We are a university robotics group that studies impacts between small fighting machines, in a closed arena of our own. We need a radio-controlled drum spinner combat robot that we can build, break and repair ourselves.

1. Volume: ten robots a year.
2. Mass: no more than 1,360 g ready to run, the limit of the 3 lb class.
3. Size: it fits a carrying box 230 mm long, 230 mm wide and 105 mm high inside, ready for handling.
4. Weapon: the drum runs at 10,000 rpm and gets there within 2 s.
5. Blows: the weapon takes 2,500 N on a striking edge and 1,000 N on the rest of the drum.
6. Repair: striking parts may wear, but are changed from outside with hand tools.
7. Floor: the weapon stays at least 5 mm clear of a flat arena floor.
8. Driving: at least 1.8 m/s, and it turns on the spot. Each wheel takes a landing of 300 N.
9. Supply: our stock packs, three-cell lithium-polymer, 11.1 V, 850 mAh, 60 × 30 × 23 mm, with XT60 plugs. One pack lasts a three-minute bout at 90 W on average.
10. Radio: our FlySky FS-i6 transmitters. All motion is cut if the signal is lost.
11. Handling: the main power can be cut with the covers on, and it shows from outside that power is on. The drum cannot turn while the robot is handled.
12. Surroundings: indoors, dry, 10 to 30 °C, with dust and loose chips.

The maker is a general prototype workshop with machining, sheet metal, welding, woodwork, plastics and electronics, and trade suppliers for castings, mouldings, gears, springs and standard parts.

# The design

**What a bout asks of it**

The hardest load is the robot's own blow. A blow that takes 50 J from the drum over 20 mm of bite gives 50/0.020 = 2,500 N, the brief's figure. At 10,000 rpm (1,047 rad/s) the drum holds about 70 J, which means an angular momentum of 2 × 70/1,047 = 0.13 N m s. The energy is mild: 90 W for three minutes is 4.5 Wh, and the pack holds 9.4 Wh.

**Sending the blow into the floor**

The drum's front face turns upward, so a blow pushes the robot's nose down. I put the drum's axis 42 mm ahead of the body and two skids under the arms, touching the floor 5 mm ahead of that axis. The push then lands inside the footprint and does not tip the robot.

Four wheels are the alternative. A second pair of gearmotors adds 130 g and another 25 mm row across the body, where the battery belongs. Two wheels and two skids also turn on the spot. The wheels carry about 63% of the weight.

Wheels and drum share an axis height of 46 mm. The teeth sweep a radius of 39.9 mm, so they clear the floor by 6.1 mm and the body by 2.1 mm.

**Reaching 10,000 rpm without a belt**

A 1,000 rpm/V outrunner gives 11,100 rpm on 11.1 V, so no ratio is needed. A belt from a motor in the body would add pulleys, a tensioner and a slot through the wall that carries the arms. The motor goes into the left arm, in line with the drum.

Limited to 15 A it gives 15 × 60/(2π × 1,000) = 0.14 N m. Spin-up takes at least 0.13/0.14 = 0.9 s, and somewhat over a second once the voltage margin shrinks.

The drum cannot hang on the motor's 3.17 mm shaft: 2,360 N at a lever of only 5 mm is 3,800 MPa. It gets an axle and two 6002 bearings of its own, 87 mm apart. A steel hexagon dog on the motor shaft drives the axle through two rubber cushions, which also take up misalignment between the arms.

**Axle, drum and teeth**

The axle is turned from 6061-T6, 17 mm outside and 9 mm inside. The worst bending comes from a blow at the inner end of a tooth on the idler side: 1,420 N × 37.5 mm over 444 mm³ is 120 MPa, against a yield near 275. The tooth screws' cross holes lie on the neutral axis for that blow.

The drum is a hollow PETG print, 64 mm across and 80 long. Its rim moves at 33.5 m/s, so the hoop stress is 1,270 × 33.5² = 1.4 MPa. Metal is not needed to hold it together.

Four solid PETG teeth stand 7 mm proud and 11 mm deep in sockets. Two M3 × 30 screws each go through the drum into the axle, so the spin's pull of about 330 N a tooth ends in aluminium. At forty teeth a year, printing needs no tooling.

**Metal where things must line up**

One turned aluminium housing in the motor arm holds both the motor's pilot and the left bearing, so they are centred on each other; it also spreads the motor's heat. That bearing can slide 0.6 mm. The right one is pressed into the idler arm and locates the drum. Both arms are printed on their sides, so that the layers lie along the load, and their seats are then bored to size.

**Body and arms**

A tub, floor and lid in 2 mm aluminium would weigh 84,000 mm² × 2 mm × 2.7 g/cm³ = 450 g, a third of the limit, before any bracket. A PETG chassis prints the motor saddles, battery bay and board posts in one piece. It has a 4 mm front wall, 2.4 mm side walls and a 1.6 mm floor. Behind the battery the wall is 6 mm thick and its top edge is tongued into the lid. Lid and base plate are ribbed PLA, 4 mm thick, which suits a room at 30 °C; PETG holds the warm motors.

The arms are separate, because the axle is closed in between them. Each has a key in the front wall and four M3 screws into heat-set inserts.

**Wheels**

A 20:1 gearmotor of 500 rpm at 12 V turns 460 rpm at 11.1 V, which is 2.2 m/s on 92 mm tyres. The skids drag with about 1.7 N, or 0.04 N m a wheel, which takes off about 9%. The tyres slip at about 0.17 N m each (7.3 N of load, friction near 1), below the 0.42 N m stall torque, so pushing does not stall the motors. It is above their 0.12 N m rating, though, so a hard push must be short.

Polyurethane tyres are cast onto printed PLA wheels in a printed mould, and five beads in rim grooves hold them. A 12 mm aluminium hexagon joins each wheel to its shaft.

**Current, leads and safe handling**

The weapon takes at most 15 A and the two gearmotors 2.5 A each: 20 A in all. That passes a 25 A fuse on a small distribution board and a 30 A toggle switch plugged into it; the fuse and the board's 5 V regulator are not modelled. A 30 A brushless controller, a dual 5 A brushed controller and a six-channel receiver with failsafe are bought. A red lamp shows main power, a green one the receiver's 5 V.

The weapon's leads run down a groove beside the motor and leave through a 14.5 × 7 mm duct, which passes their 13.4 × 5.4 mm plug. Each gearmotor has its own plug.

A pointed steel pin through the idler arm drops into one of sixteen slots in the drum's end. A ring magnet holds its knob. A 3 mm guard, printed on the front wall, stands between the switch lever and the drum.

**Assembly and work between bouts**

1. Inserts, controllers, receiver and board go into the chassis, then the gearmotors and the switch.
2. The axle, teeth, cushions and bearings join the drum, which goes into the idler arm. The motor arm, with motor and dog fitted, slides onto the other end.
3. The whole weapon is keyed to the front wall and screwed from the front.
4. Wheels, skids, base plate, lock pin, battery and lid follow.

A tooth comes off with two screws from outside, a wheel with one.

**Check against the brief**

- **Volume:** met; the only dedicated mould is itself printed.
- **Mass:** to be weighed. With light infill I reckon on about 1,180 g, but printed solid throughout it would be about 1,530 g, over the limit of 1,360 g.
- **Size:** met: 202 mm long, 193.5 wide over the lock's knob, 92 high.
- **Drum speed:** 10,000 rpm leaves a 1.1 V margin at 11.1 V; to be tested, above all near the end of a pack. Spin-up of about a second is to be timed.
- **2,500 N on an edge:** to be tested; the bearings hold by calculation. A blow at a tooth's middle puts 2,500 × 68.3/86.9 = 1,960 N on the nearer bearing, and at its outer end 2,500 × 82/86.9 = 2,360 N. The 6002s are rated 2,850 N static; that blow is 5% over the 2,240 N of the lighter 6902s. The lock pin runs 20 mm from the drum's axis, which leaves 20 − 2.2 − 16 = 1.8 mm of wall between its hole and the idler's seat; at 19 mm it would be 0.8 mm. The teeth should give at about 2,700 N, a thin margin of 8% on an estimate: tooth and socket, with its 3.4 mm side walls, must be worked out, strengthened if they fall short, and tested.
- **1,000 N on the drum:** to be tested on the hollow shell.
- **Repair:** met: two M3 screws, reached from outside with a hexagon key, free each tooth.
- **Floor clearance:** met with fresh skids, 6.1 mm. About 1 mm of wear uses up the margin, and the skids must then be changed.
- **Driving:** 2.0 m/s by calculation, and it turns on the spot. A 300 N landing gives 300 × 12.7/21.2 = 180 MPa in the wheel shaft at mid-tyre, but 300 × 21.7/21.2 = 307 MPa at the tyre's outer edge. The yield of the shaft's steel must be had from the supplier; the printed wheel and the gearbox bearing are to be tested.
- **Supply:** met, 9.4 Wh for 4.5.
- **Radio:** to be tested on each robot. The failsafe cuts the drive to all three motors. The drum would then coast, so the weapon controller's brake on stop is switched on and brakes it when the failsafe calls for zero throttle. Its strength is set for 15 A, or 0.14 N m, at full speed. The torque falls with the speed, so the drum needs 0.13/0.14 × ln 100 = 4.3 s to come down to 100 rpm; braking current and stopping time are to be tested.
- **Handling:** met for cutting and showing the power, and by calculation for the lock. With eight slots the pinned drum would rock by about 25°; sixteen, on a 20 mm radius, leave about 2.5°: 22.5° less 20° for the 4 mm pin and a 3 mm rib. The slots keep 1.3 mm of wall to the tooth sockets; the pin's free drop is to be tried. The switch lever stands about 18 mm from the teeth's circle, so the pin must be in before a hand goes there. The guard between lever and drum ends 1 mm below the top of the wheels; that a finger still throws the lever easily is to be tried.
- **Surroundings:** PLA suits a room at 30 °C; how warm the weapon motor makes the PETG arm around it is to be tested. The bearings' shields are the only seals, so chips are to be watched; the weapon motor's pocket is open to them and needs a screen before release.

These weak spots stay open:

- With the skids off the floor, a blow pulls about 2,360 × 42/54/2 = 920 N on each upper arm insert; this needs a test, and nuts behind the wall if the inserts pull out.
- The skids' rounded feet will flatten under full blows, which uses up floor clearance; they need a broader or harder foot.
- Turning faster than about 7 rad/s at full drum speed lifts one side (11.6 N × 78 mm/0.13), so the turning rate must be limited at the transmitter.
- Upside down, the wheels carry only about a fifth of the weight, so it hardly drives; whether it must is a question for the group.
- The tyres have 1 mm to the body at each end of their wells; if chips jam them in trials, the wells must be made longer.

The gravest is the battery: no printed wall here stops a full blow from a similar drum. It could tear the battery open and start a fire, so a metal guard must enclose the pack; its gauge is to be worked out and tested, within the 180 g that are left under the limit.

The model that follows has neither the pack's guard nor the motor pocket's screen yet. Both hold up its release, and the guard must be in before the robot meets another drum.

design.py (build123d, millimetres) builds the pieces and their assembly, and ends with product, the parts list, where each made piece names the folder of its shop programs. Its other words: bodies: what moves as one, the first standing still; joins: how the copies of a body hold; joints: a tree, each at 0 in the pose drawn; holds_by: the pair that keeps a setting, or hand, or load; loose: taken away before the rest moves; rolls: how it runs on the floor; cables: drawn only; order: each copy with the way it comes from, and how far; show: about six seconds of the product at work; along: threaded on before the wire is fixed; in_place: wound, tied or threaded where it sits; yearly: how many are made in a year; spec: the ratings, loads, sizes and flows of such a product; drives: what moves each axis. Part 1 of 2:

FILE: design.py
"""Drum spinner combat robot: two driven wheels, two front skids and a direct-drive drum on two bearings of its own.

x runs across the robot (+x is its left side), y rearward from the front wall, z up from the floor.
"""
from math import atan, cos, degrees, radians, sin, tan

from build123d import *


SIDES = (1, -1)
UP = (Align.CENTER, Align.CENTER, Align.MIN)
DOWN = (Align.CENTER, Align.CENTER, Align.MAX)

# M3 screws and heat-set inserts
M3, M3_CLEAR, M3_BORE, M3_CORE, SET_L = 3, 3.4, 6, 2.5, 3
INSERT_D, INSERT_SHORT, INSERT_LONG, INSERT_RELIEF = 4, 4, 6, 1
BOSS_D = 9
EDGE = 0.4  # broken edges and lead-ins
LAYER = 0.2
SLIP = 0.2  # play between printed pieces

# Body
AXIS_Z = 46  # wheels and drum share this height
BODY_W, BODY_L, CHASSIS_H, COVER_T = 180, 120, 68, 4
WELL_DEPTH, WELL_L, WHEEL_Y = 16.5, 94, 59
FRONT_WALL = 4
WALL, FLOOR_T = 2.4, 1.6
FLOOR_WINDOWS = [((-53, 58), (28, 36)), ((5, 21), (56, 24)), ((39, 99), (40, 26))]  # middle, size
ARMOUR_T, ARMOUR_TO, TONGUE = 6, 8, (70, 2.4, 2)  # the rear wall behind the battery, and its tongue in the lid
LID_POCKET, LID_RIB, LID_POCKETS_Y = (17, 41), 2.4, 68
EAR_HOLLOW = 40  # height of the hollows in the four corners
BASE_POCKET, BASE_RIB, BASE_POCKETS_Y = (43, 52), 3, 60
NOTCH_W, NOTCH_L = 45, 21
COVER_SCREWS = [(s * 85.5, y) for s in SIDES for y in (5.5, 113)]
COVER_CLEAR = 3.8  # takes up the scatter between two long prints
DOMES = [(s * 47, 10.5) for s in SIDES]
DOME_D, DOME_RISE, COLLAR_D, COLLAR_H = 14, 4.4, 19, 3.6
LED_HOLE, LED_FLANGE, LED_LEGS = 5.2, 1, 4
CHASSIS_Z, LID_Z = AXIS_Z - CHASSIS_H / 2, AXIS_Z + CHASSIS_H / 2
FLOOR_Z = CHASSIS_Z + FLOOR_T
SIDE_X = BODY_W / 2 - WELL_DEPTH
TONGUE_AT = ((ARMOUR_TO - SIDE_X) / 2, BODY_L - ARMOUR_T + TONGUE[1] / 2)

# Arms; along them from the drum's axis, across them from their inner faces
DRUM_Y, ARM_W = -42, 43.5
ARM_X = BODY_W / 2 - ARM_W
ARM_OUTLINE = [(-DRUM_Y, CHASSIS_H / 2), (-20, 16), (-24, 9)]  # upper half
BOSS_OUTLINE, BOSS_T = [(25, 11.5), (0, 21.5), (-16, 17), (-20, 8)], 5
POCKET_D, POCKET_FLOOR = 34, 8.5
IDLER_POCKET = [(36, 20), (19, 20), (-17, 9.5)]  # upper half
ARM_SCREWS = [(across, s * 27) for across in (9.5, 34.5) for s in SIDES]
ARM_GRIP, ROOF_L = 10.5, 12
KEY_AT, KEY_W, KEY_H, KEY_L = 13, 22, 37, 3.5
GROOVE_D, GROOVE_R, GROOVE_ANGLE = 5, 21, -6
SLIT_W, SLIT_FROM, SLIT_TO = 2.4, 18, 31  # the groove's neck: wider than a lead, narrower than the three in their sleeve
DUCT_W, DUCT_MOUTH, LEAD_LOOP = 7, (8, -14, 35), (6, 2, 42)
DUCT_H, DUCT_CORNER, DUCT_END = 14.5, 1, (-DRUM_Y + KEY_L, -3, KEY_AT)  # the motor's MR30 plug passes through it
FLARE_L, FLARE_ANGLE = 16, 15  # the duct's mouth opens toward the pocket, so that the plug can turn in

# Weapon lock: a pointed pin drops between any two of sixteen ribs in the drum's end, and a ring magnet holds its knob
LOCK_R, LOCK_D, LOCK_HOLE, LOCK_FROM, LOCK_POINT, LOCK_TIP = 20, 4, 4.4, 34.8, 1.6, 0.8
LOCK_SLOTS, LOCK_SLOT_W, LOCK_SLOT_DEPTH, LOCK_RIB = 16, 5, 4, 3
LOCK_L, LOCK_BOSS_D = BODY_W / 2 - LOCK_FROM, 16
KNOB_D, KNOB_L, KNOB_WAIST, KNOB_RIM, KNOB_BORE, KNOB_FIT = 12, 9, 7, 2, 3, 0.03
MAGNET_D, MAGNET_BORE, MAGNET_T = 12, 5, 3

# The skids touch the floor 5 mm ahead of the drum's axis, so that a hit passes straight down; the wheels carry 63% of the weight
SKID_X, SKID_Y, SKID_W, SKID_R, SKID_TAIL, SKID_RISE = 65.5, DRUM_Y - 5, 12, 7, -12, 18
SKID_SCREWS, SKID_GRIP = (-19, -33), 4
ARM_SLOPE = atan((ARM_OUTLINE[0][1] - ARM_OUTLINE[1][1]) / (ARM_OUTLINE[0][0] - ARM_OUTLINE[1][0]))

# Drum; along it from its middle toward the motor
DRUM_D, DRUM_L, DRUM_ANGLE = 64, 80, 48
RECESS_D, RECESS_DEPTH = 54, 1
WELL_D, WELL_Z = 38.5, 35  # room for the motor housing's flange
SHELL_T, END_WALL, CORE_D, SPOKE_T, SOCKET_W, SOCKET_R = 3.2, 3, 23, 8, 25, 16.5
VENT_D, VENT_AT = 2, (-10, 4)  # small holes a quarter turn from the teeth; they vent the drum's rooms and take resin for balancing
TOOTH_W, TOOTH_GAP, TOOTH_PITCH, TOOTH_TOP = 27.5, 17, 13, 39
TOOTH_SEAT, TOOTH_GRIP, TOOTH_BEVEL = 20, 14, 4.5  # the root stands 11 deep in its socket
TOOTH_OUTLINE = [(TOOTH_TOP, 8.5), (35, 7.4), (31.5, 9), (TOOTH_SEAT, 9)]  # half; the striking face has 3 degrees of rake
TOOTH_Z = (TOOTH_GAP + TOOTH_W) / 2

# Weapon motor: 2830 outrunner, with the standard 16 x 19 cross of M3 holes and a 1/8 inch shaft
OUTRUNNER_D, OUTRUNNER_L, OUTRUNNER_BASE, OUTRUNNER_X, LEADS_Z = 28, 30, 6, 53, 4.2
OUTRUNNER_HOLES = [(r * cos(radians(a)), r * sin(radians(a))) for r, a in ((8, 45), (9.5, 135), (8, 225), (9.5, 315))]
OUTRUNNER_SHAFT_D, OUTRUNNER_SHAFT, OUTRUNNER_FLAT, SHAFT_PLAY = 3.175, 13, 1.3, 0.02
STATOR_D, STATOR_Z, STATOR_L, TUBE_D = 22, 10, 13, 9

# One turned housing centres the motor and the drum's bearing on each other, and spreads the motor's heat
BEARING_BORE, BEARING_D, BEARING_W, BEARING_RING = 15, 32, 9, 20.5  # 6002-2Z C3, 2,850 N static
HOUSING_D, HOUSING_FLANGE_D, HOUSING_FLOOR, HOUSING_HOLE, HOUSING_SEAT = 32, 36, 4.6, 10, BEARING_D + 0.01
HOUSING_SINK = 6  # the flange holds the bearing and stands this deep in the arm
PILOT_D, PILOT_L, HEAD_ROOM, SHOULDER_D = OUTRUNNER_D + 0.05, 2, 2.4, 28
HOUSING_TAP_L, HOUSING_CORE_L, HOUSING_GRIP = 5.2, 6.5, 3.4
FLOAT, PUSH_FIT = 0.6, 0.03  # the idler arm's bearing locates the drum, the housing's is free to slide
IDLER_SEAT = BEARING_D - 0.06  # light press
HOUSING_DEPTH = HOUSING_FLOOR + HEAD_ROOM + FLOAT + BEARING_W
BOSS_X = ARM_X - BOSS_T
HOUSING_FLANGE_Z = BOSS_X + HOUSING_SINK - OUTRUNNER_X

# The axle runs through the drum, carries both bearings and takes the teeth's screws
AXLE_D, AXLE_BORE, AXLE_COLLAR_D, JOURNAL_D = 17, 9, 19, BEARING_BORE + 0.01
AXLE_SHOULDER = OUTRUNNER_X - HOUSING_DEPTH
AXLE_FROM, AXLE_TO = -BOSS_X - BEARING_W, AXLE_SHOULDER + BEARING_W

# A hexagon dog on the motor's shaft drives the axle through two rubber cushions, which give in a hit
DOG_AF, DOG_L, DOG_GAP, DOG_SET_AT = 7, 14, 1, 2.6
SOCKET_AF, CUSHION_T, CUSHION_GRIP, CHIP_ROOM = 11, 4, 0.3, 2

# Wheels
WHEEL_X, WHEEL_W, TYRE_D, RIM_D = 76.5, 18, 92, 87.5
WHEEL_HOLES, WHEEL_HOLE_D, WHEEL_CIRCLE, WHEEL_ANGLE = 5, 22.5, 49, 99
CHEVRONS, CHEVRON_W, CHEVRON_DEPTH, CHEVRON_SWEEP, CHEVRON_ANGLE = 20, 2.4, 0.9, 6.4, 105
BEAD_W, BEAD_H, BEAD_ARC = 5, 2, 56
HEX_AF, HEX_X, HEX_L, HEX_BORE_L, HEX_SET_AT, WHEEL_WEB = 12, SIDE_X + 0.6, 15, 9.5, 5, 3.2  # 12 mm wheel hexagon
NECK_D, NECK_L = 11.5, 2  # clears the gearmotor's screws
DISH_D, DISH_DEPTH, WHEEL_BOSS_D, WHEEL_FACE, HOLE_WALL = 74, 7, 20, 3, 2  # the wheel's inner face
REAM_STOCK, REAM_RELIEF = 0.2, 0.6

# Drive motors: 25 mm planetary gearbox, two M3 holes 20 apart round a 13 mm bearing boss, 6 mm D shaft
GEARBOX_D, GEARBOX_L, CAN_D, CAN_L, NOSE_D, NOSE_L, GEAR_PITCH, GEAR_TAP_L = 25, 21, 24.4, 31, 13, 2.5, 20, 6
GEAR_SHAFT_D, GEAR_SHAFT, GEAR_FLAT = 6, 13, 2.5
TAG_AT, TAG_L, PAD_T = 8, 4, 3.2
GEAR_X = SIDE_X - PAD_T
SADDLE_X, SADDLE_W, SADDLE_L, SADDLE_PITCH, SADDLE_ARCH, STRAP_T, STRAP_FOOT = 31.5, 8, 44, 36, (34, 16), 2.4, 4

# Main switch: toggle with a 12 mm bushing, leaning forward into the lid's notch
SWITCH_AT = Location((-13.5, 15, 70), (35, 0, 0))
BUSH_D, BUSH_H, PIVOT_Z, LEVER_L, THROW = 12, 6, 4, 15, 22
SWITCH_BODY, SWITCH_TAG, SWITCH_TAG_L, LUG_AT, LUG_D = (28, 15, 18), 4, 7, 10, 3
GUARD_W, GUARD_T, GUARD_Y, GUARD_ROOT, GUARD_TOP = 54, 3, -5, 69, 91  # 6 mm clear of the teeth, 1 mm below the top of the wheels
PLATE_T, PLATE_W, PLATE_FROM, PLATE_TO, PLATE_CORNER = 2, 18, -30.5, 14.5, 2
PLATE_SCREWS = [(-19, 0), (-26.5, 0)]
PLATE_HOLES = [(0, 0, BUSH_D + 0.3), (LUG_AT, 0, LUG_D + 0.4), *[(x, y, M3_CLEAR) for x, y in PLATE_SCREWS]]

# Electrics
BATTERY, BATTERY_AT, BAY_PLAY = (60, 23, 30), (-24, 94), 1  # a finger has 16 mm at each end of the pack
FOAM, PAD_CORNER, SQUEEZE = (54, 21, 3), 2, 1
BATTERY_Z = FLOOR_Z + FOAM[2] - SQUEEZE
CLAMP_Z = BATTERY_Z + BATTERY[2] + FOAM[2] - SQUEEZE
CLAMP_X, CLAMP_W, CLAMP_T, CLAMP_PITCH, CLAMP_END, FENCE_T, FENCE_H = -20.5, 12, 4, 32, 3.5, 2.4, 10
BOARD, BOARD_AT, BOARD_HOLES, BOARD_HOLE_D, POST_H, POST_D = (60, 34, 1.6), (40, 99), (52, 26), 3.2, 6, 8
BOARD_CORNER = 2
BOARD_Z = FLOOR_Z + POST_H
BOARD_TOP = BOARD_Z + BOARD[2]
XT60, XT60_GRIP, XT60_PITCH, XT60_HOLE = (15.6, 8.2, 16), 8, 7.2, 4.5
XT30, XT30_GRIP, XT30_PITCH, XT30_HOLE = (10.2, 5.2, 10.7), 7, 5, 1.8
MR30, MR30_GRIP, MR30_PITCH = (13.4, 5.4, 9), 7, 3.5
XH_W, XH_H, XH_GRIP, XH_PITCH = 5.8, 7, 3, 2.5
GRIP = 0.04  # a plug's interference
XT60_PORTS = BATTERY_PORT, SWITCH_PORT = (-9, 7.3, 90), (17.6, 7.3, 90)  # on the board: x, y, angle
XT30_PORTS = WEAPON_PORT, DRIVE_PORT = (14.5, -10, 0), (1.5, -10, 0)
LAMP_PORT, RECEIVER_PORT = (-13, -12.3, 0), (-10, -4.8, 0)
WEAPON_ESC, WEAPON_ESC_AT, PHASE_PORT = (24, 45, 9), (50.5, 44.5), (0, -13)
DRIVE_ESC, DRIVE_ESC_AT, MOTOR_PORTS = (24, 30, 8), (0, 50), [(s * 7, -10) for s in SIDES]
RECEIVER, RECEIVER_AT, SERVO_X, SERVO_PITCH, SERVO_PLUG = (40, 21, 8), (-48, 23.5), -15, 2.54, (7.6, 2.4, 12)
SERVO_DEPTH, TAPE = 5, (20, 20, 1)
TAPE_TOP = FLOOR_Z + TAPE[2]


def across(x, y, side=1, angle=0):
    """A frame on an axis that runs across the robot: z points out to that side, x rearward and then raised by angle."""
    return Plane((side * x, y, AXIS_Z), x_dir=(0, cos(radians(angle)), sin(radians(angle))), z_dir=(side, 0, 0)).location


def mirrored(half):
    """A closed outline from its upper half."""
    return [*half, *[(x, -y) for x, y in reversed(half)]]


def bore(d, depth):
    """A flat-bottomed hole down from the current locations."""
    Cylinder(d / 2, depth, align=DOWN, mode=Mode.SUBTRACT)


def point_length(d):
    """How far the tip of a 118 degree drill runs ahead of its full diameter."""
    return d / 2 / tan(radians(59))


def drilled(d, depth):
    """A hole that ends in the drill's point, down from the current locations."""
    bore(d, depth)
    with Locations((0, 0, -depth)):
        Cone(0, d / 2, point_length(d), align=DOWN, mode=Mode.SUBTRACT)


def hexagon(across_flats):
    with BuildSketch() as outline:
        RegularPolygon(across_flats / 2, 6, major_radius=False)
    return outline.sketch


def under_arm(y):
    """The point (y, z) on the arms' lower slope."""
    return y, CHASSIS_Z - y * tan(ARM_SLOPE)


def ends(part, *which):
    """The outer edges of a part's bottom (0) and top (-1) faces."""
    return [e for k in which for e in part.faces().sort_by(Axis.Z)[k].outer_wire().edges()]


def rim(part, d, z):
    """The round edge of diameter d at height z."""
    return [e for e in part.edges().filter_by(GeomType.CIRCLE).filter_by_position(Axis.Z, z - 0.01, z + 0.01) if abs(e.radius - d / 2) < 0.01]


FLIP = Rot(180, 0, 0)
ARMS = [across(ARM_X, DRUM_Y, s) for s in SIDES]
DRUM_AT = across(0, DRUM_Y, 1, DRUM_ANGLE)
GEARMOTORS = [across(GEAR_X, WHEEL_Y, s) for s in SIDES]
OUTRUNNER_AT = across(OUTRUNNER_X, DRUM_Y, 1, GROOVE_ANGLE)  # its leads leave along x
HOUSING_TAP = Location((0, -(HOUSING_D - PUSH_FIT) / 2, -HOUSING_FLOOR / 2), (90, 0, 0))
HOUSING_SCREW = OUTRUNNER_AT * HOUSING_TAP * Pos(0, 0, HOUSING_GRIP)
SKIDS = [Pos(s * SKID_X) for s in SIDES]
SKID_HOLES = [Location((0, *under_arm(y)), (180 - degrees(ARM_SLOPE), 0, 0)) for y in SKID_SCREWS]

# Where the chassis has inserts; z points out of each hole
LID_SEATS = [Pos(x, y, LID_Z) for x, y in COVER_SCREWS]
BASE_SEATS = [Pos(x, y, CHASSIS_Z) * FLIP for x, y in COVER_SCREWS]
ARM_SEATS = [Location((s * (ARM_X + x), 0, AXIS_Z + z), (90, 0, 0)) for s in SIDES for x, z in ARM_SCREWS]
SADDLE_SEATS = [Pos(s * SADDLE_X, WHEEL_Y + t * SADDLE_PITCH / 2, AXIS_Z) for s in SIDES for t in SIDES]
CLAMP_SEATS = [Pos(CLAMP_X, BATTERY_AT[1] + t * CLAMP_PITCH / 2, CLAMP_Z) for t in SIDES]
BOARD_SEATS = [Pos(*BOARD_AT, BOARD_Z) * p for p in GridLocations(*BOARD_HOLES, 2, 2)]
PLATE_SEATS = [SWITCH_AT * Pos(x, y, -PLATE_T) for x, y in PLATE_SCREWS]
GEAR_SCREWS = [g * Pos(t * GEAR_PITCH / 2, 0, PAD_T) for g in GEARMOTORS for t in SIDES]

# Where the drum has screws and holes, in its own frame
TOOTH_PLACES = [Rot(0, 0, a) * Pos(0, 0, s * TOOTH_Z) for a in (0, 180) for s in SIDES]
TOOTH_HOLES = [Location((TOOTH_SEAT, 0, s * TOOTH_PITCH / 2), (0, 90, 0)) for s in SIDES]
TOOTH_SEATS = [t * h for t in TOOTH_PLACES for h in TOOTH_HOLES]
AXLE_TAPS = [Location(((AXLE_D - PUSH_FIT) / 2, 0, p.position.Z), (0, 90, 0)) for p in TOOTH_SEATS if p.position.X > 0]
VENTS = [Rot(0, 0, a) * Location((DRUM_D / 2, 0, z), (0, 90, 0)) for a in (90, 270) for z in VENT_AT]


# ---------------------------------------------------------------- Body

def body_outline():
    with BuildSketch() as outline:
        Rectangle(BODY_W, BODY_L, align=(Align.CENTER, Align.MIN))
        with Locations(*[(s * BODY_W / 2, WHEEL_Y) for s in SIDES]):
            Rectangle(2 * WELL_DEPTH, WELL_L, mode=Mode.SUBTRACT)
    return outline.sketch


def key_outline(play):
    """An arm's key; its pointed ends let the window print without support."""
    x, y = KEY_W / 2 + play, KEY_H / 2 + 1.5 * play
    with BuildSketch() as outline:
        Polygon((0, -y), (x, x - y), (x, y - x), (0, y), (-x, y - x), (-x, x - y), align=None)
    return outline.sketch


def make_chassis():
    room_l, bay_l, bay_w = BODY_L - FRONT_WALL - WALL, BATTERY[0] + BAY_PLAY, BATTERY[1] + BAY_PLAY
    with BuildPart() as chassis:
        with BuildSketch(Plane.XY.offset(CHASSIS_Z)):
            add(body_outline())
        extrude(amount=CHASSIS_H)
        with BuildSketch(Plane.XY.offset(FLOOR_Z)):
            with Locations((0, FRONT_WALL + room_l / 2)):
                RectangleRounded(2 * (SIDE_X - WALL), room_l, 1)
        extrude(amount=CHASSIS_H, mode=Mode.SUBTRACT)

        # The corners are hollow between their screws, under roofs at 45 degrees
        with BuildSketch(Plane.YZ):
            for y0, y1 in ((FRONT_WALL, WHEEL_Y - WELL_L / 2 - WALL), (WHEEL_Y + WELL_L / 2 + WALL, BODY_L - WALL)):
                sill, eaves = AXIS_Z - EAR_HOLLOW / 2, AXIS_Z + EAR_HOLLOW / 2
                Polygon((y0, sill), (y1, sill), (y1, eaves), ((y0 + y1) / 2, eaves + (y1 - y0) / 2), (y0, eaves), align=None)
        extrude(amount=BODY_W / 2 - WALL, both=True, mode=Mode.SUBTRACT)

        # Ribs behind the front wall take the arms' inner screws; the upper ones rise at 45 degrees
        inner, high = ARM_SCREWS[0]
        deep, top = INSERT_LONG + 4, AXIS_Z + high - BOSS_D / 2
        with BuildSketch(*[Plane.YZ.offset(s * (ARM_X + inner)) for s in SIDES]):
            Polygon((1, top - deep + 1), (deep, top), (deep, LID_Z), (1, LID_Z), align=None)
            with Locations((1, CHASSIS_Z)):
                Rectangle(deep - 1, LID_Z - top, align=Align.MIN)
        extrude(amount=BOSS_D / 2, both=True)

        # Windows for the arms' keys
        with BuildSketch(Plane.XZ):
            with Locations(*[(s * (ARM_X + KEY_AT), AXIS_Z) for s in SIDES]):
                add(key_outline(SLIP))
        extrude(amount=-FRONT_WALL, mode=Mode.SUBTRACT)

        # Thick wall behind the battery; its tongue ties the top edge to the lid
        with Locations((-SIDE_X, BODY_L, CHASSIS_Z)):
            Box(SIDE_X + ARMOUR_TO, ARMOUR_T, CHASSIS_H, align=(Align.MIN, Align.MAX, Align.MIN))
        with Locations((*TONGUE_AT, LID_Z)):
            Box(*TONGUE, align=UP)
        chamfer(ends(chassis, -1), EDGE)

        # A guard on the front wall stands between the switch's lever and the drum; it rises at 45 degrees
        front, ledge = GUARD_Y - GUARD_T, LID_Z - 2 * EDGE
        with BuildSketch(Plane.YZ.offset(SWITCH_AT.position.X)):
            Polygon((1, GUARD_ROOT), (1, ledge), (GUARD_Y, ledge), (GUARD_Y, GUARD_TOP), (front, GUARD_TOP), (front, GUARD_ROOT - front),
                    (0, GUARD_ROOT), align=None)
        extrude(amount=GUARD_W / 2, both=True)

        # The floor is open where it carries nothing; the base plate closes it
        with BuildSketch(Plane.XY.offset(CHASSIS_Z)):
            for middle, size in FLOOR_WINDOWS:
                with Locations(middle):
                    RectangleRounded(*size, 4)
        extrude(amount=FLOOR_T, mode=Mode.SUBTRACT)

        # Pads and saddles for the gearmotors
        with Locations(*[(s * (SIDE_X - PAD_T / 2), WHEEL_Y, FLOOR_Z) for s in SIDES]):
            Box(PAD_T, GEARBOX_D + 5, AXIS_Z - FLOOR_Z + GEARBOX_D / 2 + 2, align=UP)
        with BuildSketch(*[Plane.YZ.offset(s * SADDLE_X) for s in SIDES]):
            with Locations((WHEEL_Y, FLOOR_Z)):
                Rectangle(SADDLE_L, AXIS_Z - FLOOR_Z, align=(Align.CENTER, Align.MIN))
                Trapezoid(*SADDLE_ARCH, 50, align=(Align.CENTER, Align.MIN), mode=Mode.SUBTRACT)
            with Locations((WHEEL_Y, AXIS_Z)):
                Circle((CAN_D + SLIP) / 2, mode=Mode.SUBTRACT)
        extrude(amount=SADDLE_W / 2, both=True)
        with BuildSketch(*[Plane.YZ.offset(s * (SIDE_X - PAD_T / 2)) for s in SIDES]):
            with Locations((WHEEL_Y, AXIS_Z)):
                Circle((NOSE_D + SLIP) / 2)
            with Locations(Location((WHEEL_Y, AXIS_Z), 45)):  # a pointed roof prints without support
                Rectangle((NOSE_D + SLIP) / 2, (NOSE_D + SLIP) / 2, align=Align.MIN)
        extrude(amount=PAD_T / 2, both=True, mode=Mode.SUBTRACT)
        with Locations(*GEAR_SCREWS):
            bore(M3_CLEAR, PAD_T)

        # Sloping ledge for the switch plate
        low, crest, back = [(SWITCH_AT * Pos(PLATE_FROM, y, z)).position for y, z in ((-16, -PLATE_T), (8, -PLATE_T), (8, -PLATE_T - 6))]
        with BuildSketch(Plane.YZ.offset(low.X)):
            Polygon((low.Y, low.Z), (low.Y, back.Z - (back.Y - low.Y)), (back.Y, back.Z), (crest.Y, crest.Z), align=None)
        extrude(amount=-PLATE_FROM - SWITCH_BODY[0] / 2 - 1)

        # Battery bay and board posts
        with BuildSketch(Plane.XY.offset(FLOOR_Z)):
            with Locations(BATTERY_AT):
                Rectangle(bay_l + 2 * FENCE_T, bay_w + 2 * FENCE_T)
                Rectangle(bay_l, bay_w, mode=Mode.SUBTRACT)
        extrude(amount=FENCE_H)
        with BuildSketch(Plane.XY.offset(FLOOR_Z)):
            with Locations((CLAMP_X, BATTERY_AT[1])):
                Rectangle(CLAMP_W, 2 * (BODY_L - ARMOUR_T - BATTERY_AT[1]))
                Rectangle(CLAMP_W, bay_w, mode=Mode.SUBTRACT)
        extrude(amount=CLAMP_Z - FLOOR_Z)
        with Locations(*BOARD_SEATS):
            Cylinder(POST_D / 2, POST_H, align=DOWN)

        with Locations(*ARM_SEATS):
            bore(INSERT_D, INSERT_LONG + INSERT_RELIEF)
        with Locations(*LID_SEATS, *BASE_SEATS, *SADDLE_SEATS, *CLAMP_SEATS, *BOARD_SEATS, *PLATE_SEATS):
            bore(INSERT_D, INSERT_SHORT + INSERT_RELIEF)
    return chassis.part


def cover(notched):
    """Lid or base plate, outer face up."""
    with BuildPart() as plate:
        with BuildSketch():
            add(body_outline())
            if notched:
                Rectangle(NOTCH_W, 2 * NOTCH_L, mode=Mode.SUBTRACT)
        extrude(amount=COVER_T)
        chamfer(ends(plate, -1), EDGE)
        with Locations(*COVER_SCREWS):
            Hole(COVER_CLEAR / 2)
    return plate.part


def make_lid():
    with BuildPart() as lid:
        add(cover(notched=True))
        with BuildSketch(Plane.XY.offset(COVER_T)):
            with Locations(*DOMES):
                Circle(COLLAR_D / 2)
                Circle(DOME_D / 2 + SLIP / 2, mode=Mode.SUBTRACT)
        extrude(amount=COLLAR_H)
        chamfer(lid.edges().group_by(Axis.Z)[-1], EDGE)
        with Locations(*DOMES):
            Hole(LED_HOLE / 2)
        with BuildSketch():  # ribbed underneath, with a groove for the rear wall's tongue
            with Locations((0, LID_POCKETS_Y)), GridLocations(LID_POCKET[0] + LID_RIB, LID_POCKET[1] + LID_RIB, 7, 2):
                RectangleRounded(*LID_POCKET, LID_RIB)
            with Locations(TONGUE_AT):
                Rectangle(TONGUE[0] + 2, TONGUE[1] + 2 * SLIP)
        extrude(amount=COVER_T - FLOOR_T, mode=Mode.SUBTRACT)
    return lid.part


def make_base_plate():
    with BuildPart() as base:
        add(cover(notched=False))
        with BuildSketch():  # ribbed under the chassis and solid under the battery
            with Locations((0, BASE_POCKETS_Y)), GridLocations(BASE_POCKET[0] + BASE_RIB, BASE_POCKET[1] + BASE_RIB, 3, 2):
                RectangleRounded(*BASE_POCKET, BASE_RIB)
            with Locations((-BATTERY_AT[0], BATTERY_AT[1])):
                Rectangle(BATTERY[0] + 2 * FENCE_T, BATTERY[1] + 2 * FENCE_T, mode=Mode.SUBTRACT)
        extrude(amount=COVER_T - FLOOR_T, mode=Mode.SUBTRACT)
    return base.part


def make_lens():
    r = DOME_D / 2
    with BuildPart() as lens:
        with BuildSketch(Plane.XZ):
            with BuildLine():
                Polyline((0, COLLAR_H + DOME_RISE), (0, 0), (r - EDGE, 0), (r, EDGE), (r, COLLAR_H))
                RadiusArc((r, COLLAR_H), (0, COLLAR_H + DOME_RISE), -(r ** 2 + DOME_RISE ** 2) / (2 * DOME_RISE))
            make_face()
        revolve(axis=Axis.Z)
        Cylinder(LED_HOLE / 2, COLLAR_H, align=UP, mode=Mode.SUBTRACT)  # room for the LED
        with Locations((0, 0, COLLAR_H)):
            Cone(LED_HOLE / 2, 0.6, 2, align=UP, mode=Mode.SUBTRACT)
    return lens.part


# ---------------------------------------------------------------- Arms

def arm(side):
    """The wedge that both arms share: x rearward from the drum's axis, z outward from the inner face."""
    with BuildPart() as wedge:
        with BuildSketch():
            Polygon(*mirrored(ARM_OUTLINE), align=None)
        extrude(amount=ARM_W)
        chamfer(ends(wedge, -1), EDGE)
        with BuildSketch():
            Polygon(*mirrored(BOSS_OUTLINE), align=None)
        extrude(amount=-BOSS_T)
        extrude(Location((-DRUM_Y, 0, KEY_AT), (0, 90, 0)) * key_outline(0), KEY_L, dir=(1, 0, 0))
        chamfer(wedge.faces().sort_by(Axis.X)[-1].edges(), 2 * EDGE)
        with Locations(*[Location((-DRUM_Y - ARM_GRIP, y, z), (0, -90, 0)) for z, y in ARM_SCREWS]):
            Cylinder(M3_BORE / 2, -DRUM_Y, align=UP, mode=Mode.SUBTRACT)
            bore(M3_CLEAR, ARM_GRIP)
        # The pockets' feather-edged roofs are cut back
        for z, y in ARM_SCREWS:
            with BuildSketch(Plane((-DRUM_Y - ROOF_L, y, z), x_dir=(1, 0, 0), z_dir=(0, y, 0))):
                SlotOverall(ARM_W / 2, M3_BORE, align=(Align.MAX, Align.CENTER))
            extrude(amount=M3_BORE, mode=Mode.SUBTRACT)
        with Locations(*[ARMS[side].inverse() * SKIDS[side] * hole for hole in SKID_HOLES]):
            bore(INSERT_D, INSERT_SHORT + INSERT_RELIEF)
    return wedge.part


def duct_outline():
    """Shaped like an MR30 plug: a round roof over its cut corners, a flat floor under its square ones."""
    with BuildSketch() as outline:
        SlotOverall(DUCT_H, DUCT_W, rotation=90)
        RectangleRounded(DUCT_W, DUCT_H / 2, DUCT_CORNER, align=(Align.CENTER, Align.MIN))
    return outline.sketch


def make_motor_arm():
    way = Vector(DUCT_END) - Vector(DUCT_MOUTH)
    with BuildPart() as motor_arm:
        add(arm(0))
        with Locations((0, 0, ARM_W)):
            bore(POCKET_D, ARM_W - POCKET_FLOOR)
        Hole(HOUSING_D / 2)  # the housing's seat, and the screw that clocks and holds it
        with Locations(Pos(0, 0, -BOSS_T) * FLIP):
            bore(HOUSING_FLANGE_D, HOUSING_SINK)
        chamfer(rim(motor_arm, HOUSING_FLANGE_D, -BOSS_T), EDGE)
        with Locations(ARMS[0].inverse() * HOUSING_SCREW):
            Cylinder(M3_BORE / 2 + SLIP / 2, M3_BORE, align=UP, mode=Mode.SUBTRACT)
            bore(M3_CLEAR, 2 * HOUSING_GRIP)
        # The sleeved leads slide down a necked groove as the motor goes in, which keeps them off the bell; they leave by a duct through the key
        groove = Rot(0, 0, GROOVE_ANGLE) * Pos(GROOVE_R, 0)
        with Locations(groove * Pos(0, 0, ARM_W)):
            bore(GROOVE_D, ARM_W - POCKET_FLOOR)
        wide, neck = GROOVE_D / 2, SLIT_W / 2
        with BuildSketch(groove * Rot(0, -90, 0)):
            Polygon(*mirrored([(ARM_W, wide), (SLIT_TO + wide - neck, wide), (SLIT_TO, neck), (SLIT_FROM, neck),
                               (SLIT_FROM - wide + neck, wide), (POCKET_FLOOR, wide)]), align=None)
        extrude(amount=GROOVE_D, mode=Mode.SUBTRACT)
        mouth = Plane(DUCT_MOUTH, x_dir=way.cross(Vector(0, 0, 1)), z_dir=way).location
        extrude(mouth * Pos(0, 0, -DUCT_W / 2) * duct_outline(), way.length + 2 * DUCT_W, mode=Mode.SUBTRACT)
        extrude(mouth * Location((0, 0, FLARE_L), (0, FLARE_ANGLE, 0)) * duct_outline(), -FLARE_L - DUCT_W / 2, mode=Mode.SUBTRACT)
    return motor_arm.part


def make_idler_arm():
    with BuildPart() as idler_arm:
        add(arm(1))
        with BuildSketch(Plane.XY.offset(POCKET_FLOOR)) as pocket:
            Polygon(*mirrored(IDLER_POCKET), align=None)
            fillet(pocket.vertices(), LOCK_RIB)
            with Locations((LOCK_R, 0)):
                Circle(LOCK_BOSS_D / 2, mode=Mode.SUBTRACT)
                Rectangle(-DRUM_Y, LOCK_RIB, align=(Align.MIN, Align.CENTER), mode=Mode.SUBTRACT)
        extrude(amount=ARM_W, mode=Mode.SUBTRACT)
        with Locations(Pos(0, 0, -BOSS_T) * FLIP):
            bore(IDLER_SEAT, BEARING_W)  # seat of a 6002 bearing
            bore(SHOULDER_D, BEARING_W + HEAD_ROOM / 2)
        chamfer(rim(idler_arm, IDLER_SEAT, -BOSS_T), EDGE)
        with Locations((LOCK_R, 0, ARM_W)):
            Hole(LOCK_HOLE / 2)
            bore(MAGNET_D + SLIP, MAGNET_T + SLIP / 2)
    return idler_arm.part


def make_skid():
    """A runner that stands on z = 0 and bears on the arm's lower slope."""
    front, rise = SKID_Y - SKID_R, radians(SKID_RISE)
    toe = SKID_R * (1 - 1 / cos(rise) - tan(rise))
    with BuildPart() as skid:
        with BuildSketch(Plane.YZ) as runner:
            Polygon((front, toe), (SKID_TAIL, toe + (SKID_TAIL - front) * tan(rise)), under_arm(SKID_TAIL), under_arm(front), align=None)
            fillet(runner.vertices().sort_by(Axis.Y)[0], SKID_R)
            fillet(runner.vertices().sort_by(Axis.Y)[-1], 2)
        extrude(amount=SKID_W / 2, both=True)
        with Locations(*[hole * Pos(0, 0, SKID_GRIP) for hole in SKID_HOLES]):
            Cylinder(M3_BORE / 2, AXIS_Z, align=UP, mode=Mode.SUBTRACT)
            bore(M3_CLEAR, SKID_GRIP)
    return skid.part


def make_motor_housing():
    """z = 0 is the motor's seat; the other end takes a 6002 bearing."""
    with BuildPart() as housing:
        with Locations((0, 0, -HOUSING_DEPTH)):
            Cylinder((HOUSING_FLANGE_D - PUSH_FIT) / 2, HOUSING_DEPTH + HOUSING_FLANGE_Z, align=UP)
            Cylinder((HOUSING_D - PUSH_FIT) / 2, HOUSING_DEPTH + PILOT_L, align=UP)
        chamfer(ends(housing, 0, -1), EDGE)
        Hole(HOUSING_HOLE / 2)
        with Locations((0, 0, PILOT_L)):
            bore(PILOT_D, PILOT_L)
        with Locations(Pos(0, 0, -HOUSING_DEPTH) * FLIP):
            bore(HOUSING_SEAT, BEARING_W + FLOAT)
            bore(SHOULDER_D, HOUSING_DEPTH - HOUSING_FLOOR)
        chamfer(rim(housing, HOUSING_SEAT, -HOUSING_DEPTH) + rim(housing, PILOT_D, PILOT_L), EDGE)
        with Locations(*OUTRUNNER_HOLES):
            bore(M3_CLEAR, HOUSING_FLOOR)
        with Locations(HOUSING_TAP):
            bore(M3, HOUSING_TAP_L)
            drilled(M3_CORE, HOUSING_CORE_L)
    return housing.part


def make_lock_pin():
    """z = 0 is the point; the spigot at the other end is pressed into the knob."""
    with BuildPart() as pin:
        Cone(LOCK_TIP / 2, LOCK_D / 2, LOCK_POINT, align=UP)
        with Locations((0, 0, LOCK_L)):
            Cylinder(LOCK_D / 2, LOCK_L - LOCK_POINT, align=DOWN)
            Cylinder((KNOB_BORE + KNOB_FIT) / 2, KNOB_L - 1, align=UP)
        chamfer(ends(pin, -1), EDGE)
    return pin.part


def make_lock_knob():
    """The same at both ends; either sits on the magnet."""
    with BuildPart() as knob:
        Cylinder(KNOB_D / 2, KNOB_L, align=UP)
        chamfer(ends(knob, 0, -1), EDGE)
        with Locations((0, 0, KNOB_RIM)):
            add(ring(KNOB_WAIST, 2 * KNOB_D, KNOB_L - 2 * KNOB_RIM), mode=Mode.SUBTRACT)
        Hole(KNOB_BORE / 2)
    return knob.part


# ---------------------------------------------------------------- Drum

def tooth_block(outline, side_play, end_play):
    """A tooth or its socket; the root's bevels lead it in."""
    with BuildPart() as block:
        with BuildSketch():
            Polygon(*mirrored([(x, y + side_play) for x, y in outline]), align=None)
        extrude(amount=TOOTH_W / 2 + end_play, both=True)
        chamfer(block.faces().sort_by(Axis.X)[0].edges().filter_by(Axis.Y), TOOTH_BEVEL)
    return block.part


def drum_hollows():
    """Two rooms under roofs at 45 degrees, between the shell and the spokes that carry the teeth's sockets."""
    inner, outer, ridge = CORE_D / 2, DRUM_D / 2 - SHELL_T, (CORE_D / 2 + DRUM_D / 2) / 2
    floor, top = END_WALL - DRUM_L / 2, WELL_Z - 1  # leaves 2.5 mm of wall round the well's corner
    eaves = top - outer + ridge
    step, ledge = LOCK_SLOT_DEPTH + LOCK_SLOT_W / 2 - END_WALL + 1.5, LOCK_R + LOCK_SLOT_W / 2  # over the lock's slots
    with BuildPart() as rooms:
        with BuildSketch(Plane.XZ):
            Polygon((inner, floor + step), (ledge, floor + step), (ledge + 2, floor + step - 2), (ledge + 2, floor), (outer, floor),
                    (outer, eaves), (ridge, top), (inner, top - ridge + inner), align=None)
        revolve(axis=Axis.Z)
        Box(DRUM_D, SPOKE_T, DRUM_L, mode=Mode.SUBTRACT)
        with PolarLocations(SOCKET_R, 2):
            Box(DRUM_D, SOCKET_W, DRUM_L, align=(Align.MIN, Align.CENTER, Align.CENTER), mode=Mode.SUBTRACT)
        for s in SIDES:
            with BuildSketch(Plane.XY.offset(eaves)):
                with Locations((s * (SOCKET_R + DRUM_D / 2), 0)):
                    Rectangle(DRUM_D, SOCKET_W)
            extrude(amount=top - eaves + 1, taper=-45, mode=Mode.SUBTRACT)
    return rooms.part


def lock_slots():
    """A ring of slots in the drum's idler end; the ribs between them come to an edge, which steers the pin."""
    end, half = -DRUM_L / 2, LOCK_SLOT_W / 2
    with BuildPart() as rib:
        with BuildSketch(Plane.YZ.offset(LOCK_R)):
            Polygon((0, end + EDGE), (LOCK_RIB / 2, end + LOCK_POINT), (LOCK_RIB / 2, 0), (-LOCK_RIB / 2, 0), (-LOCK_RIB / 2, end + LOCK_POINT), align=None)
        extrude(amount=LOCK_SLOT_W, both=True)
    with BuildPart() as slots:
        with BuildSketch(Plane.XZ):
            with Locations((LOCK_R, end)):
                Polygon((-half, 0), (half, 0), (half, LOCK_SLOT_DEPTH), (0, LOCK_SLOT_DEPTH + half), (-half, LOCK_SLOT_DEPTH), align=None)
        revolve(axis=Axis.Z)
        with PolarLocations(0, LOCK_SLOTS, 180 / LOCK_SLOTS - DRUM_ANGLE):
            add(rib.part, mode=Mode.SUBTRACT)
    return slots.part


def make_drum():
    socket = tooth_block([(TOOTH_TOP, TOOTH_OUTLINE[-1][1]), TOOTH_OUTLINE[-1]], SLIP / 2, SLIP)
    hollows, slots = drum_hollows(), lock_slots()
    with BuildPart() as drum:
        Cylinder(DRUM_D / 2, DRUM_L)
        chamfer(ends(drum, 0, -1), EDGE)
        with Locations((0, 0, DRUM_L / 2)):
            bore(RECESS_D, RECESS_DEPTH)
            bore(WELL_D, DRUM_L / 2 - WELL_Z)
        Hole(AXLE_D / 2)
        chamfer(rim(drum, AXLE_D, -DRUM_L / 2) + rim(drum, RECESS_D, DRUM_L / 2), EDGE)
        add([hollows, slots], mode=Mode.SUBTRACT)
        with Locations(*TOOTH_PLACES):
            add(socket, mode=Mode.SUBTRACT)
        with Locations(*TOOTH_SEATS):
            bore(M3_CLEAR, TOOTH_SEAT)
        with Locations(*VENTS):
            bore(VENT_D, 2 * SHELL_T)
    return drum.part


def make_tooth():
    with BuildPart() as tooth:
        add(tooth_block(TOOTH_OUTLINE, 0, 0))
        with Locations(*[h * Pos(0, 0, TOOTH_GRIP) for h in TOOTH_HOLES]):
            Cylinder(M3_BORE / 2, TOOTH_TOP - TOOTH_SEAT, align=UP, mode=Mode.SUBTRACT)
            bore(M3_CLEAR, TOOTH_GRIP)
    return tooth.part


def make_drum_axle():
    """In the drum's frame; both journals are seats of 6002 bearings."""
    with BuildPart() as axle:
        with Locations((0, 0, AXLE_FROM)):
            Cylinder(JOURNAL_D / 2, AXLE_TO - AXLE_FROM, align=UP)
        chamfer(ends(axle, 0, -1), EDGE)
        with Locations((0, 0, -BOSS_X)):
            Cylinder(AXLE_COLLAR_D / 2, BOSS_X - DRUM_L / 2, align=UP)
            Cylinder((AXLE_D - PUSH_FIT) / 2, BOSS_X + AXLE_SHOULDER, align=UP)
        chamfer(rim(axle, AXLE_D - PUSH_FIT, AXLE_SHOULDER), EDGE / 2)
        Hole(AXLE_BORE / 2)
        with Locations((0, 0, AXLE_TO)):
            drilled(SOCKET_AF, 2 * CUSHION_T + CHIP_ROOM)
        extrude(Pos(0, 0, AXLE_TO) * hexagon(SOCKET_AF), -2 * CUSHION_T, mode=Mode.SUBTRACT)
        with Locations(*AXLE_TAPS):
            bore(M3, AXLE_D)
    return axle.part


def make_drive_cushion():
    with BuildPart() as cushion:
        with BuildSketch():
            RegularPolygon((SOCKET_AF + CUSHION_GRIP) / 2, 6, major_radius=False)
            RegularPolygon((DOG_AF - CUSHION_GRIP) / 2, 6, major_radius=False, mode=Mode.SUBTRACT)
        extrude(amount=CUSHION_T)
    return cushion.part


def make_drive_dog():
    """z = 0 is the end toward the motor; the other end is pointed to find the cushions."""
    with BuildPart() as dog:
        extrude(hexagon(DOG_AF), DOG_L)
        with BuildSketch(Plane.XZ):
            Polygon((0, 0), (DOG_AF, 0), (DOG_AF, DOG_L - DOG_AF / 2 - DOG_GAP), (DOG_AF / 2 - DOG_GAP, DOG_L), (0, DOG_L), align=None)
        revolve(axis=Axis.Z, mode=Mode.INTERSECT)
        Hole(OUTRUNNER_SHAFT_D / 2)
        with Locations(Location((0, DOG_AF / 2, DOG_SET_AT), (-90, 0, 0))):
            bore(M3, DOG_AF / 2)
    return dog.part


# ---------------------------------------------------------------- Wheels

def beads():
    """The tyre is cast into five V grooves in the rim, which hold it sideways and carry the torque."""
    r, z = RIM_D / 2, WHEEL_W / 2
    with BuildPart() as bead:
        with BuildSketch(Plane.XZ):
            Polygon((r - BEAD_H, z), (r, z - BEAD_W / 2), (r + 0.5, z - BEAD_W / 2), (r + 0.5, z + BEAD_W / 2), (r, z + BEAD_W / 2), align=None)
        revolve(axis=Axis.Z, revolution_arc=BEAD_ARC)
    return [Rot(0, 0, k * 360 / WHEEL_HOLES - BEAD_ARC / 2) * bead.part for k in range(WHEEL_HOLES)]


def make_wheel():
    """z = 0 is the inner face."""
    socket, keys = HEX_X + HEX_L - WHEEL_X, beads()
    with BuildPart() as wheel:
        Cylinder(RIM_D / 2, WHEEL_W, align=UP)
        with PolarLocations(WHEEL_CIRCLE / 2, WHEEL_HOLES, WHEEL_ANGLE):
            Hole(WHEEL_HOLE_D / 2)
        with BuildSketch():
            Circle(DISH_D / 2)
            Circle(WHEEL_BOSS_D / 2, mode=Mode.SUBTRACT)
        extrude(amount=DISH_DEPTH, mode=Mode.SUBTRACT)
        with BuildSketch():
            Circle(DISH_D / 2)
            Circle(WHEEL_CIRCLE / 2, mode=Mode.SUBTRACT)
            with PolarLocations(WHEEL_CIRCLE / 2, WHEEL_HOLES, WHEEL_ANGLE):
                Circle(WHEEL_HOLE_D / 2 + HOLE_WALL, mode=Mode.SUBTRACT)
        extrude(amount=WHEEL_W - WHEEL_FACE, mode=Mode.SUBTRACT)
        with BuildSketch():
            RegularPolygon(HEX_AF / 2 + SLIP / 2, 6, major_radius=False)
        extrude(amount=socket, mode=Mode.SUBTRACT)
        chamfer(wheel.edges().group_by(Axis.Z)[0].filter_by(GeomType.LINE), EDGE)
        with Locations((0, 0, WHEEL_W)):
            CounterBoreHole(M3_CLEAR / 2, M3_BORE / 2, WHEEL_W - socket - WHEEL_WEB)
        with Locations((0, 0, socket + WHEEL_WEB)):  # two steps of one layer bridge the counterbore
            Box(M3_BORE, M3_CLEAR, LAYER, align=DOWN, mode=Mode.SUBTRACT)
            Box(M3_CLEAR, M3_CLEAR, 2 * LAYER, align=DOWN, mode=Mode.SUBTRACT)
        add(keys, mode=Mode.SUBTRACT)
    return wheel.part


def make_tyre():
    half, keys = WHEEL_W / 2, beads()
    tail = CHEVRON_SWEEP * (half + 1) / half
    with BuildPart() as chevron:
        with BuildSketch(Plane.YZ.offset(TYRE_D / 2 - CHEVRON_DEPTH - 0.2)):
            with Locations((CHEVRON_SWEEP / 2, half)):
                Polygon((CHEVRON_W / 2, 0), (CHEVRON_W / 2 - tail, half + 1), (-CHEVRON_W / 2 - tail, half + 1), (-CHEVRON_W / 2, 0),
                        (-CHEVRON_W / 2 - tail, -half - 1), (CHEVRON_W / 2 - tail, -half - 1), align=None)
        extrude(amount=2)
    with BuildPart() as tyre:
        Cylinder(TYRE_D / 2, WHEEL_W, align=UP)
        Hole(RIM_D / 2)
        add(keys)
        with PolarLocations(0, CHEVRONS, CHEVRON_ANGLE - 4):
            add(chevron.part, mode=Mode.SUBTRACT)
    return tyre.part


def make_wheel_hub():
    """z = 0 is the end toward the gearmotor."""
    with BuildPart() as hub:
        with BuildSketch():
            RegularPolygon(HEX_AF / 2, 6, major_radius=False)
        extrude(amount=HEX_L)
        with BuildSketch(Plane.XZ):  # 30 degree lead-ins on the corners
            r, lead = HEX_AF / 2, 2 * tan(radians(30))
            Polygon((0, 0), (r + 0.05, 0), (r + 2, lead), (r + 2, HEX_L - lead), (r + 0.05, HEX_L), (0, HEX_L), align=None)
        revolve(axis=Axis.Z, mode=Mode.INTERSECT)
        add(ring(NECK_D, 2 * HEX_AF, NECK_L), mode=Mode.SUBTRACT)
        with Locations(FLIP):
            bore(GEAR_SHAFT_D, HEX_BORE_L)
            drilled(GEAR_SHAFT_D - REAM_STOCK, HEX_BORE_L + REAM_RELIEF)
        Hole(M3 / 2)
        with Locations(Location((0, HEX_AF / 2, HEX_SET_AT), (-90, 0, 0))):
            bore(M3, HEX_AF / 2)
    return hub.part


# ---------------------------------------------------------------- Inside the chassis

def make_motor_retainer():
    r = (CAN_D + SLIP) / 2
    with BuildPart() as strap:
        with BuildSketch(Plane.YZ):
            Circle(r + STRAP_T)
            Rectangle(SADDLE_L, 2 * STRAP_FOOT)
            Circle(r, mode=Mode.SUBTRACT)
            Rectangle(SADDLE_L, SADDLE_L, align=(Align.CENTER, Align.MAX), mode=Mode.SUBTRACT)
        extrude(amount=SADDLE_W / 2, both=True)
        with GridLocations(0, SADDLE_PITCH, 1, 2):
            Hole(M3_CLEAR / 2)
    return strap.part


def make_battery_clamp():
    with BuildPart() as clamp:
        with BuildSketch():
            RectangleRounded(CLAMP_W, CLAMP_PITCH + 2 * CLAMP_END, 2)
            with GridLocations(0, CLAMP_PITCH, 1, 2):
                Circle(M3_CLEAR / 2, mode=Mode.SUBTRACT)
        extrude(amount=CLAMP_T)
    return clamp.part


def make_battery_pad():
    with BuildPart() as pad:
        with BuildSketch():
            RectangleRounded(*FOAM[:2], PAD_CORNER)
        extrude(amount=FOAM[2])
    return pad.part


def make_switch_plate():
    with BuildPart() as plate:
        with BuildSketch():
            with Locations(((PLATE_FROM + PLATE_TO) / 2, 0)):
                RectangleRounded(PLATE_TO - PLATE_FROM, PLATE_W, PLATE_CORNER)
            for x, y, d in PLATE_HOLES:  # the toggle switch's 12 mm bushing and locating lug, and two screws
                with Locations((x, y)):
                    Circle(d / 2, mode=Mode.SUBTRACT)
        extrude(amount=-PLATE_T)
    return plate.part


def make_distribution_board():
    with BuildPart() as board:
        with BuildSketch():
            RectangleRounded(*BOARD[:2], BOARD_CORNER)
            with GridLocations(*BOARD_HOLES, 2, 2):
                Circle(BOARD_HOLE_D / 2, mode=Mode.SUBTRACT)
            for ports, pitch, hole in ((XT60_PORTS, XT60_PITCH, XT60_HOLE), (XT30_PORTS, XT30_PITCH, XT30_HOLE)):
                with Locations(*[Location((x, y), angle) for x, y, angle in ports]), GridLocations(pitch, 0, 2, 1):
                    Circle(hole / 2, mode=Mode.SUBTRACT)
        extrude(amount=BOARD[2])
    return board.part


# ---------------------------------------------------------------- Bought units

def make_outrunner_base():
    with BuildPart() as base:
        Cylinder(OUTRUNNER_D / 2, OUTRUNNER_BASE, align=UP)
        chamfer(ends(base, 0), EDGE)
        Cylinder(TUBE_D / 2, STATOR_Z + STATOR_L + 2, align=UP)  # holds the motor's two bearings
        Hole(OUTRUNNER_SHAFT_D / 2 + SHAFT_PLAY)
        with Locations(*OUTRUNNER_HOLES):
            Hole(M3 / 2)
    return base.part


def make_outrunner_stator():
    with BuildPart() as stator:
        with BuildSketch(Plane.XY.offset(STATOR_Z)):
            Circle(STATOR_D / 2)
            with PolarLocations(STATOR_D / 2 - 2, 12):
                Rectangle(5, 0.8, mode=Mode.SUBTRACT)
            Circle(TUBE_D / 2, mode=Mode.SUBTRACT)
        extrude(amount=STATOR_L)
        with BuildSketch(Plane.XY.offset(STATOR_Z - 2.5)):
            with PolarLocations(STATOR_D / 2 - 3, 12):
                RectangleRounded(4, 2.6, 0.8)
        extrude(amount=STATOR_L + 5)
    return stator.part


def make_outrunner_rotor():
    with BuildPart() as rotor:
        with Locations((0, 0, OUTRUNNER_L)):
            Cylinder(OUTRUNNER_D / 2, OUTRUNNER_L - OUTRUNNER_BASE - 0.5, align=DOWN)
        chamfer(ends(rotor, -1), 1)
        Cylinder(STATOR_D / 2 + 0.3, OUTRUNNER_L - 3, align=UP, mode=Mode.SUBTRACT)
        with PolarLocations(7.5, 5, 30):
            Hole(3)  # cooling holes in the bell
        with Locations((0, 0, OUTRUNNER_L + 0.5)):
            Cylinder((OUTRUNNER_SHAFT_D - SHAFT_PLAY) / 2, OUTRUNNER_L + 0.5 + OUTRUNNER_SHAFT, align=DOWN)
        with Locations((0, -OUTRUNNER_FLAT - 0.5, -OUTRUNNER_SHAFT)):
            Box(OUTRUNNER_SHAFT_D, 1, OUTRUNNER_SHAFT - 1.5, align=UP, mode=Mode.SUBTRACT)
    return rotor.part


def make_gearmotor_case():
    back = -GEARBOX_L - CAN_L
    with BuildPart() as case:
        Cylinder(GEARBOX_D / 2, GEARBOX_L, align=DOWN)
        Cylinder(CAN_D / 2, -back, align=DOWN)
        chamfer(ends(case, 0, -1), EDGE)
        Cylinder(NOSE_D / 2, NOSE_L, align=UP)
        with Locations((0, 0, back)):
            Cylinder(3.2, 2, align=DOWN)
            with GridLocations(2 * TAG_AT, 0, 2, 1):
                Box(0.6, 2.8, TAG_L, align=DOWN)
        with Locations((0, 0, NOSE_L)):
            bore(GEAR_SHAFT_D + 2 * SHAFT_PLAY, NOSE_L + 10)
        with GridLocations(GEAR_PITCH, 0, 2, 1):
            bore(M3, GEAR_TAP_L)
    return case.part


def make_gearmotor_shaft():
    with BuildPart() as shaft:
        with Locations((0, 0, GEAR_SHAFT)):
            Cylinder((GEAR_SHAFT_D - SHAFT_PLAY) / 2, GEAR_SHAFT + 9.8, align=DOWN)
        chamfer(ends(shaft, -1), 0.3)
        with Locations((0, GEAR_FLAT + 0.5, GEAR_SHAFT)):
            Box(GEAR_SHAFT_D, 1, 9, align=DOWN, mode=Mode.SUBTRACT)
    return shaft.part


def make_switch_body():
    with BuildPart() as body:
        with Locations((0, 0, -PLATE_T)):
            Box(*SWITCH_BODY, align=DOWN)
            Cylinder(BUSH_D / 2, PLATE_T + BUSH_H, align=UP)
            with Locations((LUG_AT, 0)):
                Cylinder(LUG_D / 2, PLATE_T + 0.5, align=UP)
        chamfer(ends(body, -1), 0.5)
        with Locations((0, 0, BUSH_H)):
            bore(6.1, BUSH_H - PIVOT_Z)
        with Locations((0, 0, PIVOT_Z)):
            Sphere(3.05, mode=Mode.SUBTRACT)
        with Locations(*[(s * SWITCH_TAG, 0, -PLATE_T - SWITCH_BODY[2]) for s in SIDES]):
            Box(5, 1, SWITCH_TAG_L, align=DOWN)
    return body.part


def make_switch_lever():
    with BuildPart() as lever:
        Sphere(3)
        Cone(1.4, 2.3, LEVER_L, align=UP)
        with Locations((0, 0, LEVER_L)):
            Sphere(2.4)
    return lever.part


def make_switch_nut():
    with BuildPart() as nut:
        with BuildSketch():
            RegularPolygon(7, 6, major_radius=False)
            Circle(BUSH_D / 2, mode=Mode.SUBTRACT)
        extrude(amount=2.5)
    return nut.part


def pack(size, radius):
    """A sleeved or cased unit with rounded edges."""
    with BuildPart() as unit:
        Box(*size, align=UP)
        fillet(unit.edges(), radius)
    return unit.part


def make_weapon_controller():
    with BuildPart() as controller:
        add(pack(WEAPON_ESC, 1.5))
        with Locations((*PHASE_PORT, WEAPON_ESC[2])):
            add(socket(*MR30))
    return controller.part

def make_drive_controller():
    with BuildPart() as controller:
        add(pack(DRIVE_ESC, 1))
        with Locations(*[(x, y, DRIVE_ESC[2]) for x, y in MOTOR_PORTS]):
            add(socket(xh_length(2), XH_W, XH_H))
    return controller.part


def make_receiver():
    with BuildPart() as receiver:
        add(pack(RECEIVER, 1))
        with Locations((SERVO_X, 0, RECEIVER[2])):
            with GridLocations(0, SERVO_PITCH, 1, 4):
                Box(SERVO_PLUG[0] - GRIP, SERVO_PLUG[1] - GRIP, SERVO_DEPTH, align=DOWN, mode=Mode.SUBTRACT)
        with Locations(*[Location((RECEIVER[0] / 2, s * 5, RECEIVER[2] / 2), (0, 90, 0)) for s in SIDES]):
            Cylinder(0.6, 26, align=UP)  # aerials
    return receiver.part


def block(size):
    with BuildPart() as plain:
        Box(*size, align=UP)
    return plain.part


def keyed(length, width):
    """A connector's outline; two cut corners let it in one way only."""
    with BuildSketch() as outline:
        Rectangle(length, width)
        chamfer(outline.vertices().group_by(Axis.X)[0], width / 4)
    return outline.sketch


def socket(length, width, height):
    with BuildPart() as shroud:
        extrude(keyed(length, width), height)
        extrude(Pos(0, 0, height) * keyed(length - 1.4, width - 1.4), -5, mode=Mode.SUBTRACT)
    return shroud.part


def plug(length, width, grip):
    with BuildPart() as nose:
        extrude(keyed(length, width), grip)
        extrude(keyed(length - 1.4 + GRIP, width - 1.4 + GRIP), -5)
    return nose.part


def xh_length(ways):
    return (ways + 1) * XH_PITCH


# ---------------------------------------------------------------- Standard parts

def cap_screw(length, d=M3, head=5.5, key=2.5):
    with BuildPart() as screw:
        Cylinder(head / 2, d, align=UP)
        Cylinder(d / 2, length, align=DOWN)
        chamfer(ends(screw, 0, -1), d / 10)
        with BuildSketch(Plane.XY.offset(d)):
            RegularPolygon(key / 2, 6, major_radius=False)
        extrude(amount=-0.55 * d, mode=Mode.SUBTRACT)
    return screw.part


def button_screw(length):
    with BuildPart() as screw:
        with BuildSketch(Plane.XZ):
            with BuildLine():
                Polyline((1.15, 1.65), (0, 1.65), (0, -length), (1.15, -length), (M3 / 2, 0.35 - length), (M3 / 2, 0), (2.85, 0), (2.85, 0.3))
                RadiusArc((2.85, 0.3), (1.15, 1.65), -3.2)
            make_face()
        revolve(axis=Axis.Z)
        with BuildSketch(Plane.XY.offset(1.65)):
            RegularPolygon(1, 6, major_radius=False)
        extrude(amount=-1.1, mode=Mode.SUBTRACT)
    return screw.part


def set_screw(length):
    with BuildPart() as screw:
        Cylinder(M3 / 2, length, align=DOWN)
        chamfer(ends(screw, 0), 0.35)
        with BuildSketch():
            RegularPolygon(0.75, 6, major_radius=False)
        extrude(amount=-1.2, mode=Mode.SUBTRACT)
    return screw.part


def ring(inside, outside, height, align=UP):
    with BuildPart() as annulus:
        Cylinder(outside / 2, height, align=align)
        Hole(inside / 2)
    return annulus.part


def make_led():
    with BuildPart() as led:
        Cylinder(2.5, 8.6, align=UP)
        fillet(ends(led, -1), 2.4)
        Cylinder(2.9, LED_FLANGE, align=UP)
        with GridLocations(XH_PITCH, 0, 2, 1):
            Box(0.5, 0.5, LED_LEGS, align=DOWN)
    return led.part


def port(place, height=0):
    x, y, angle = place
    return Location((BOARD_AT[0] + x, BOARD_AT[1] + y, BOARD_TOP + height), (0, 0, angle))


SERVO_PLACES = [Pos(RECEIVER_AT[0] + SERVO_X, RECEIVER_AT[1], TAPE_TOP + RECEIVER[2] - SERVO_DEPTH) * p for p in GridLocations(0, SERVO_PITCH, 1, 4)]
PHASE_PLUG_AT = Pos(*WEAPON_ESC_AT, TAPE_TOP) * Pos(*PHASE_PORT, WEAPON_ESC[2] + MR30[2])
MOTOR_PLUGS = [Pos(*DRIVE_ESC_AT, TAPE_TOP) * Pos(x, y, DRIVE_ESC[2] + XH_H) for x, y in MOTOR_PORTS]
WHEELS = [across(WHEEL_X, WHEEL_Y, s) for s in SIDES]
TYRES = [WHEELS[0], across(-WHEEL_X - WHEEL_W, WHEEL_Y)]  # both treads point forward
HEXES = [across(HEX_X, WHEEL_Y, s) for s in SIDES]
DOG_AT = DRUM_AT * Pos(0, 0, OUTRUNNER_X - DOG_GAP) * FLIP
BEARINGS = [DRUM_AT * Pos(0, 0, z) for z in (AXLE_SHOULDER, AXLE_FROM)]
SET_SEATS = [*[(p, GEAR_FLAT, HEX_SET_AT) for p in HEXES], (DOG_AT, OUTRUNNER_FLAT, DOG_SET_AT)]
LEVER_AT = SWITCH_AT * Location((0, 0, PIVOT_Z), (0, -THROW, 0))  # switched off
LOCK_AT = across(LOCK_FROM, DRUM_Y + LOCK_R, -1)

if __name__ == "__main__":
    short_insert, long_insert = (ring(M3, INSERT_D, n, DOWN) for n in (INSERT_SHORT, INSERT_LONG))
    m3x6, m3x8, m3x16, m3x30 = (cap_screw(n) for n in (6, 8, 16, 30))
    button8, grub, cushion = button_screw(8), set_screw(SET_L), make_drive_cushion()
    inner_ring, outer_ring = ring(BEARING_BORE, BEARING_RING, BEARING_W), ring(BEARING_RING + 0.1, BEARING_D, BEARING_W)
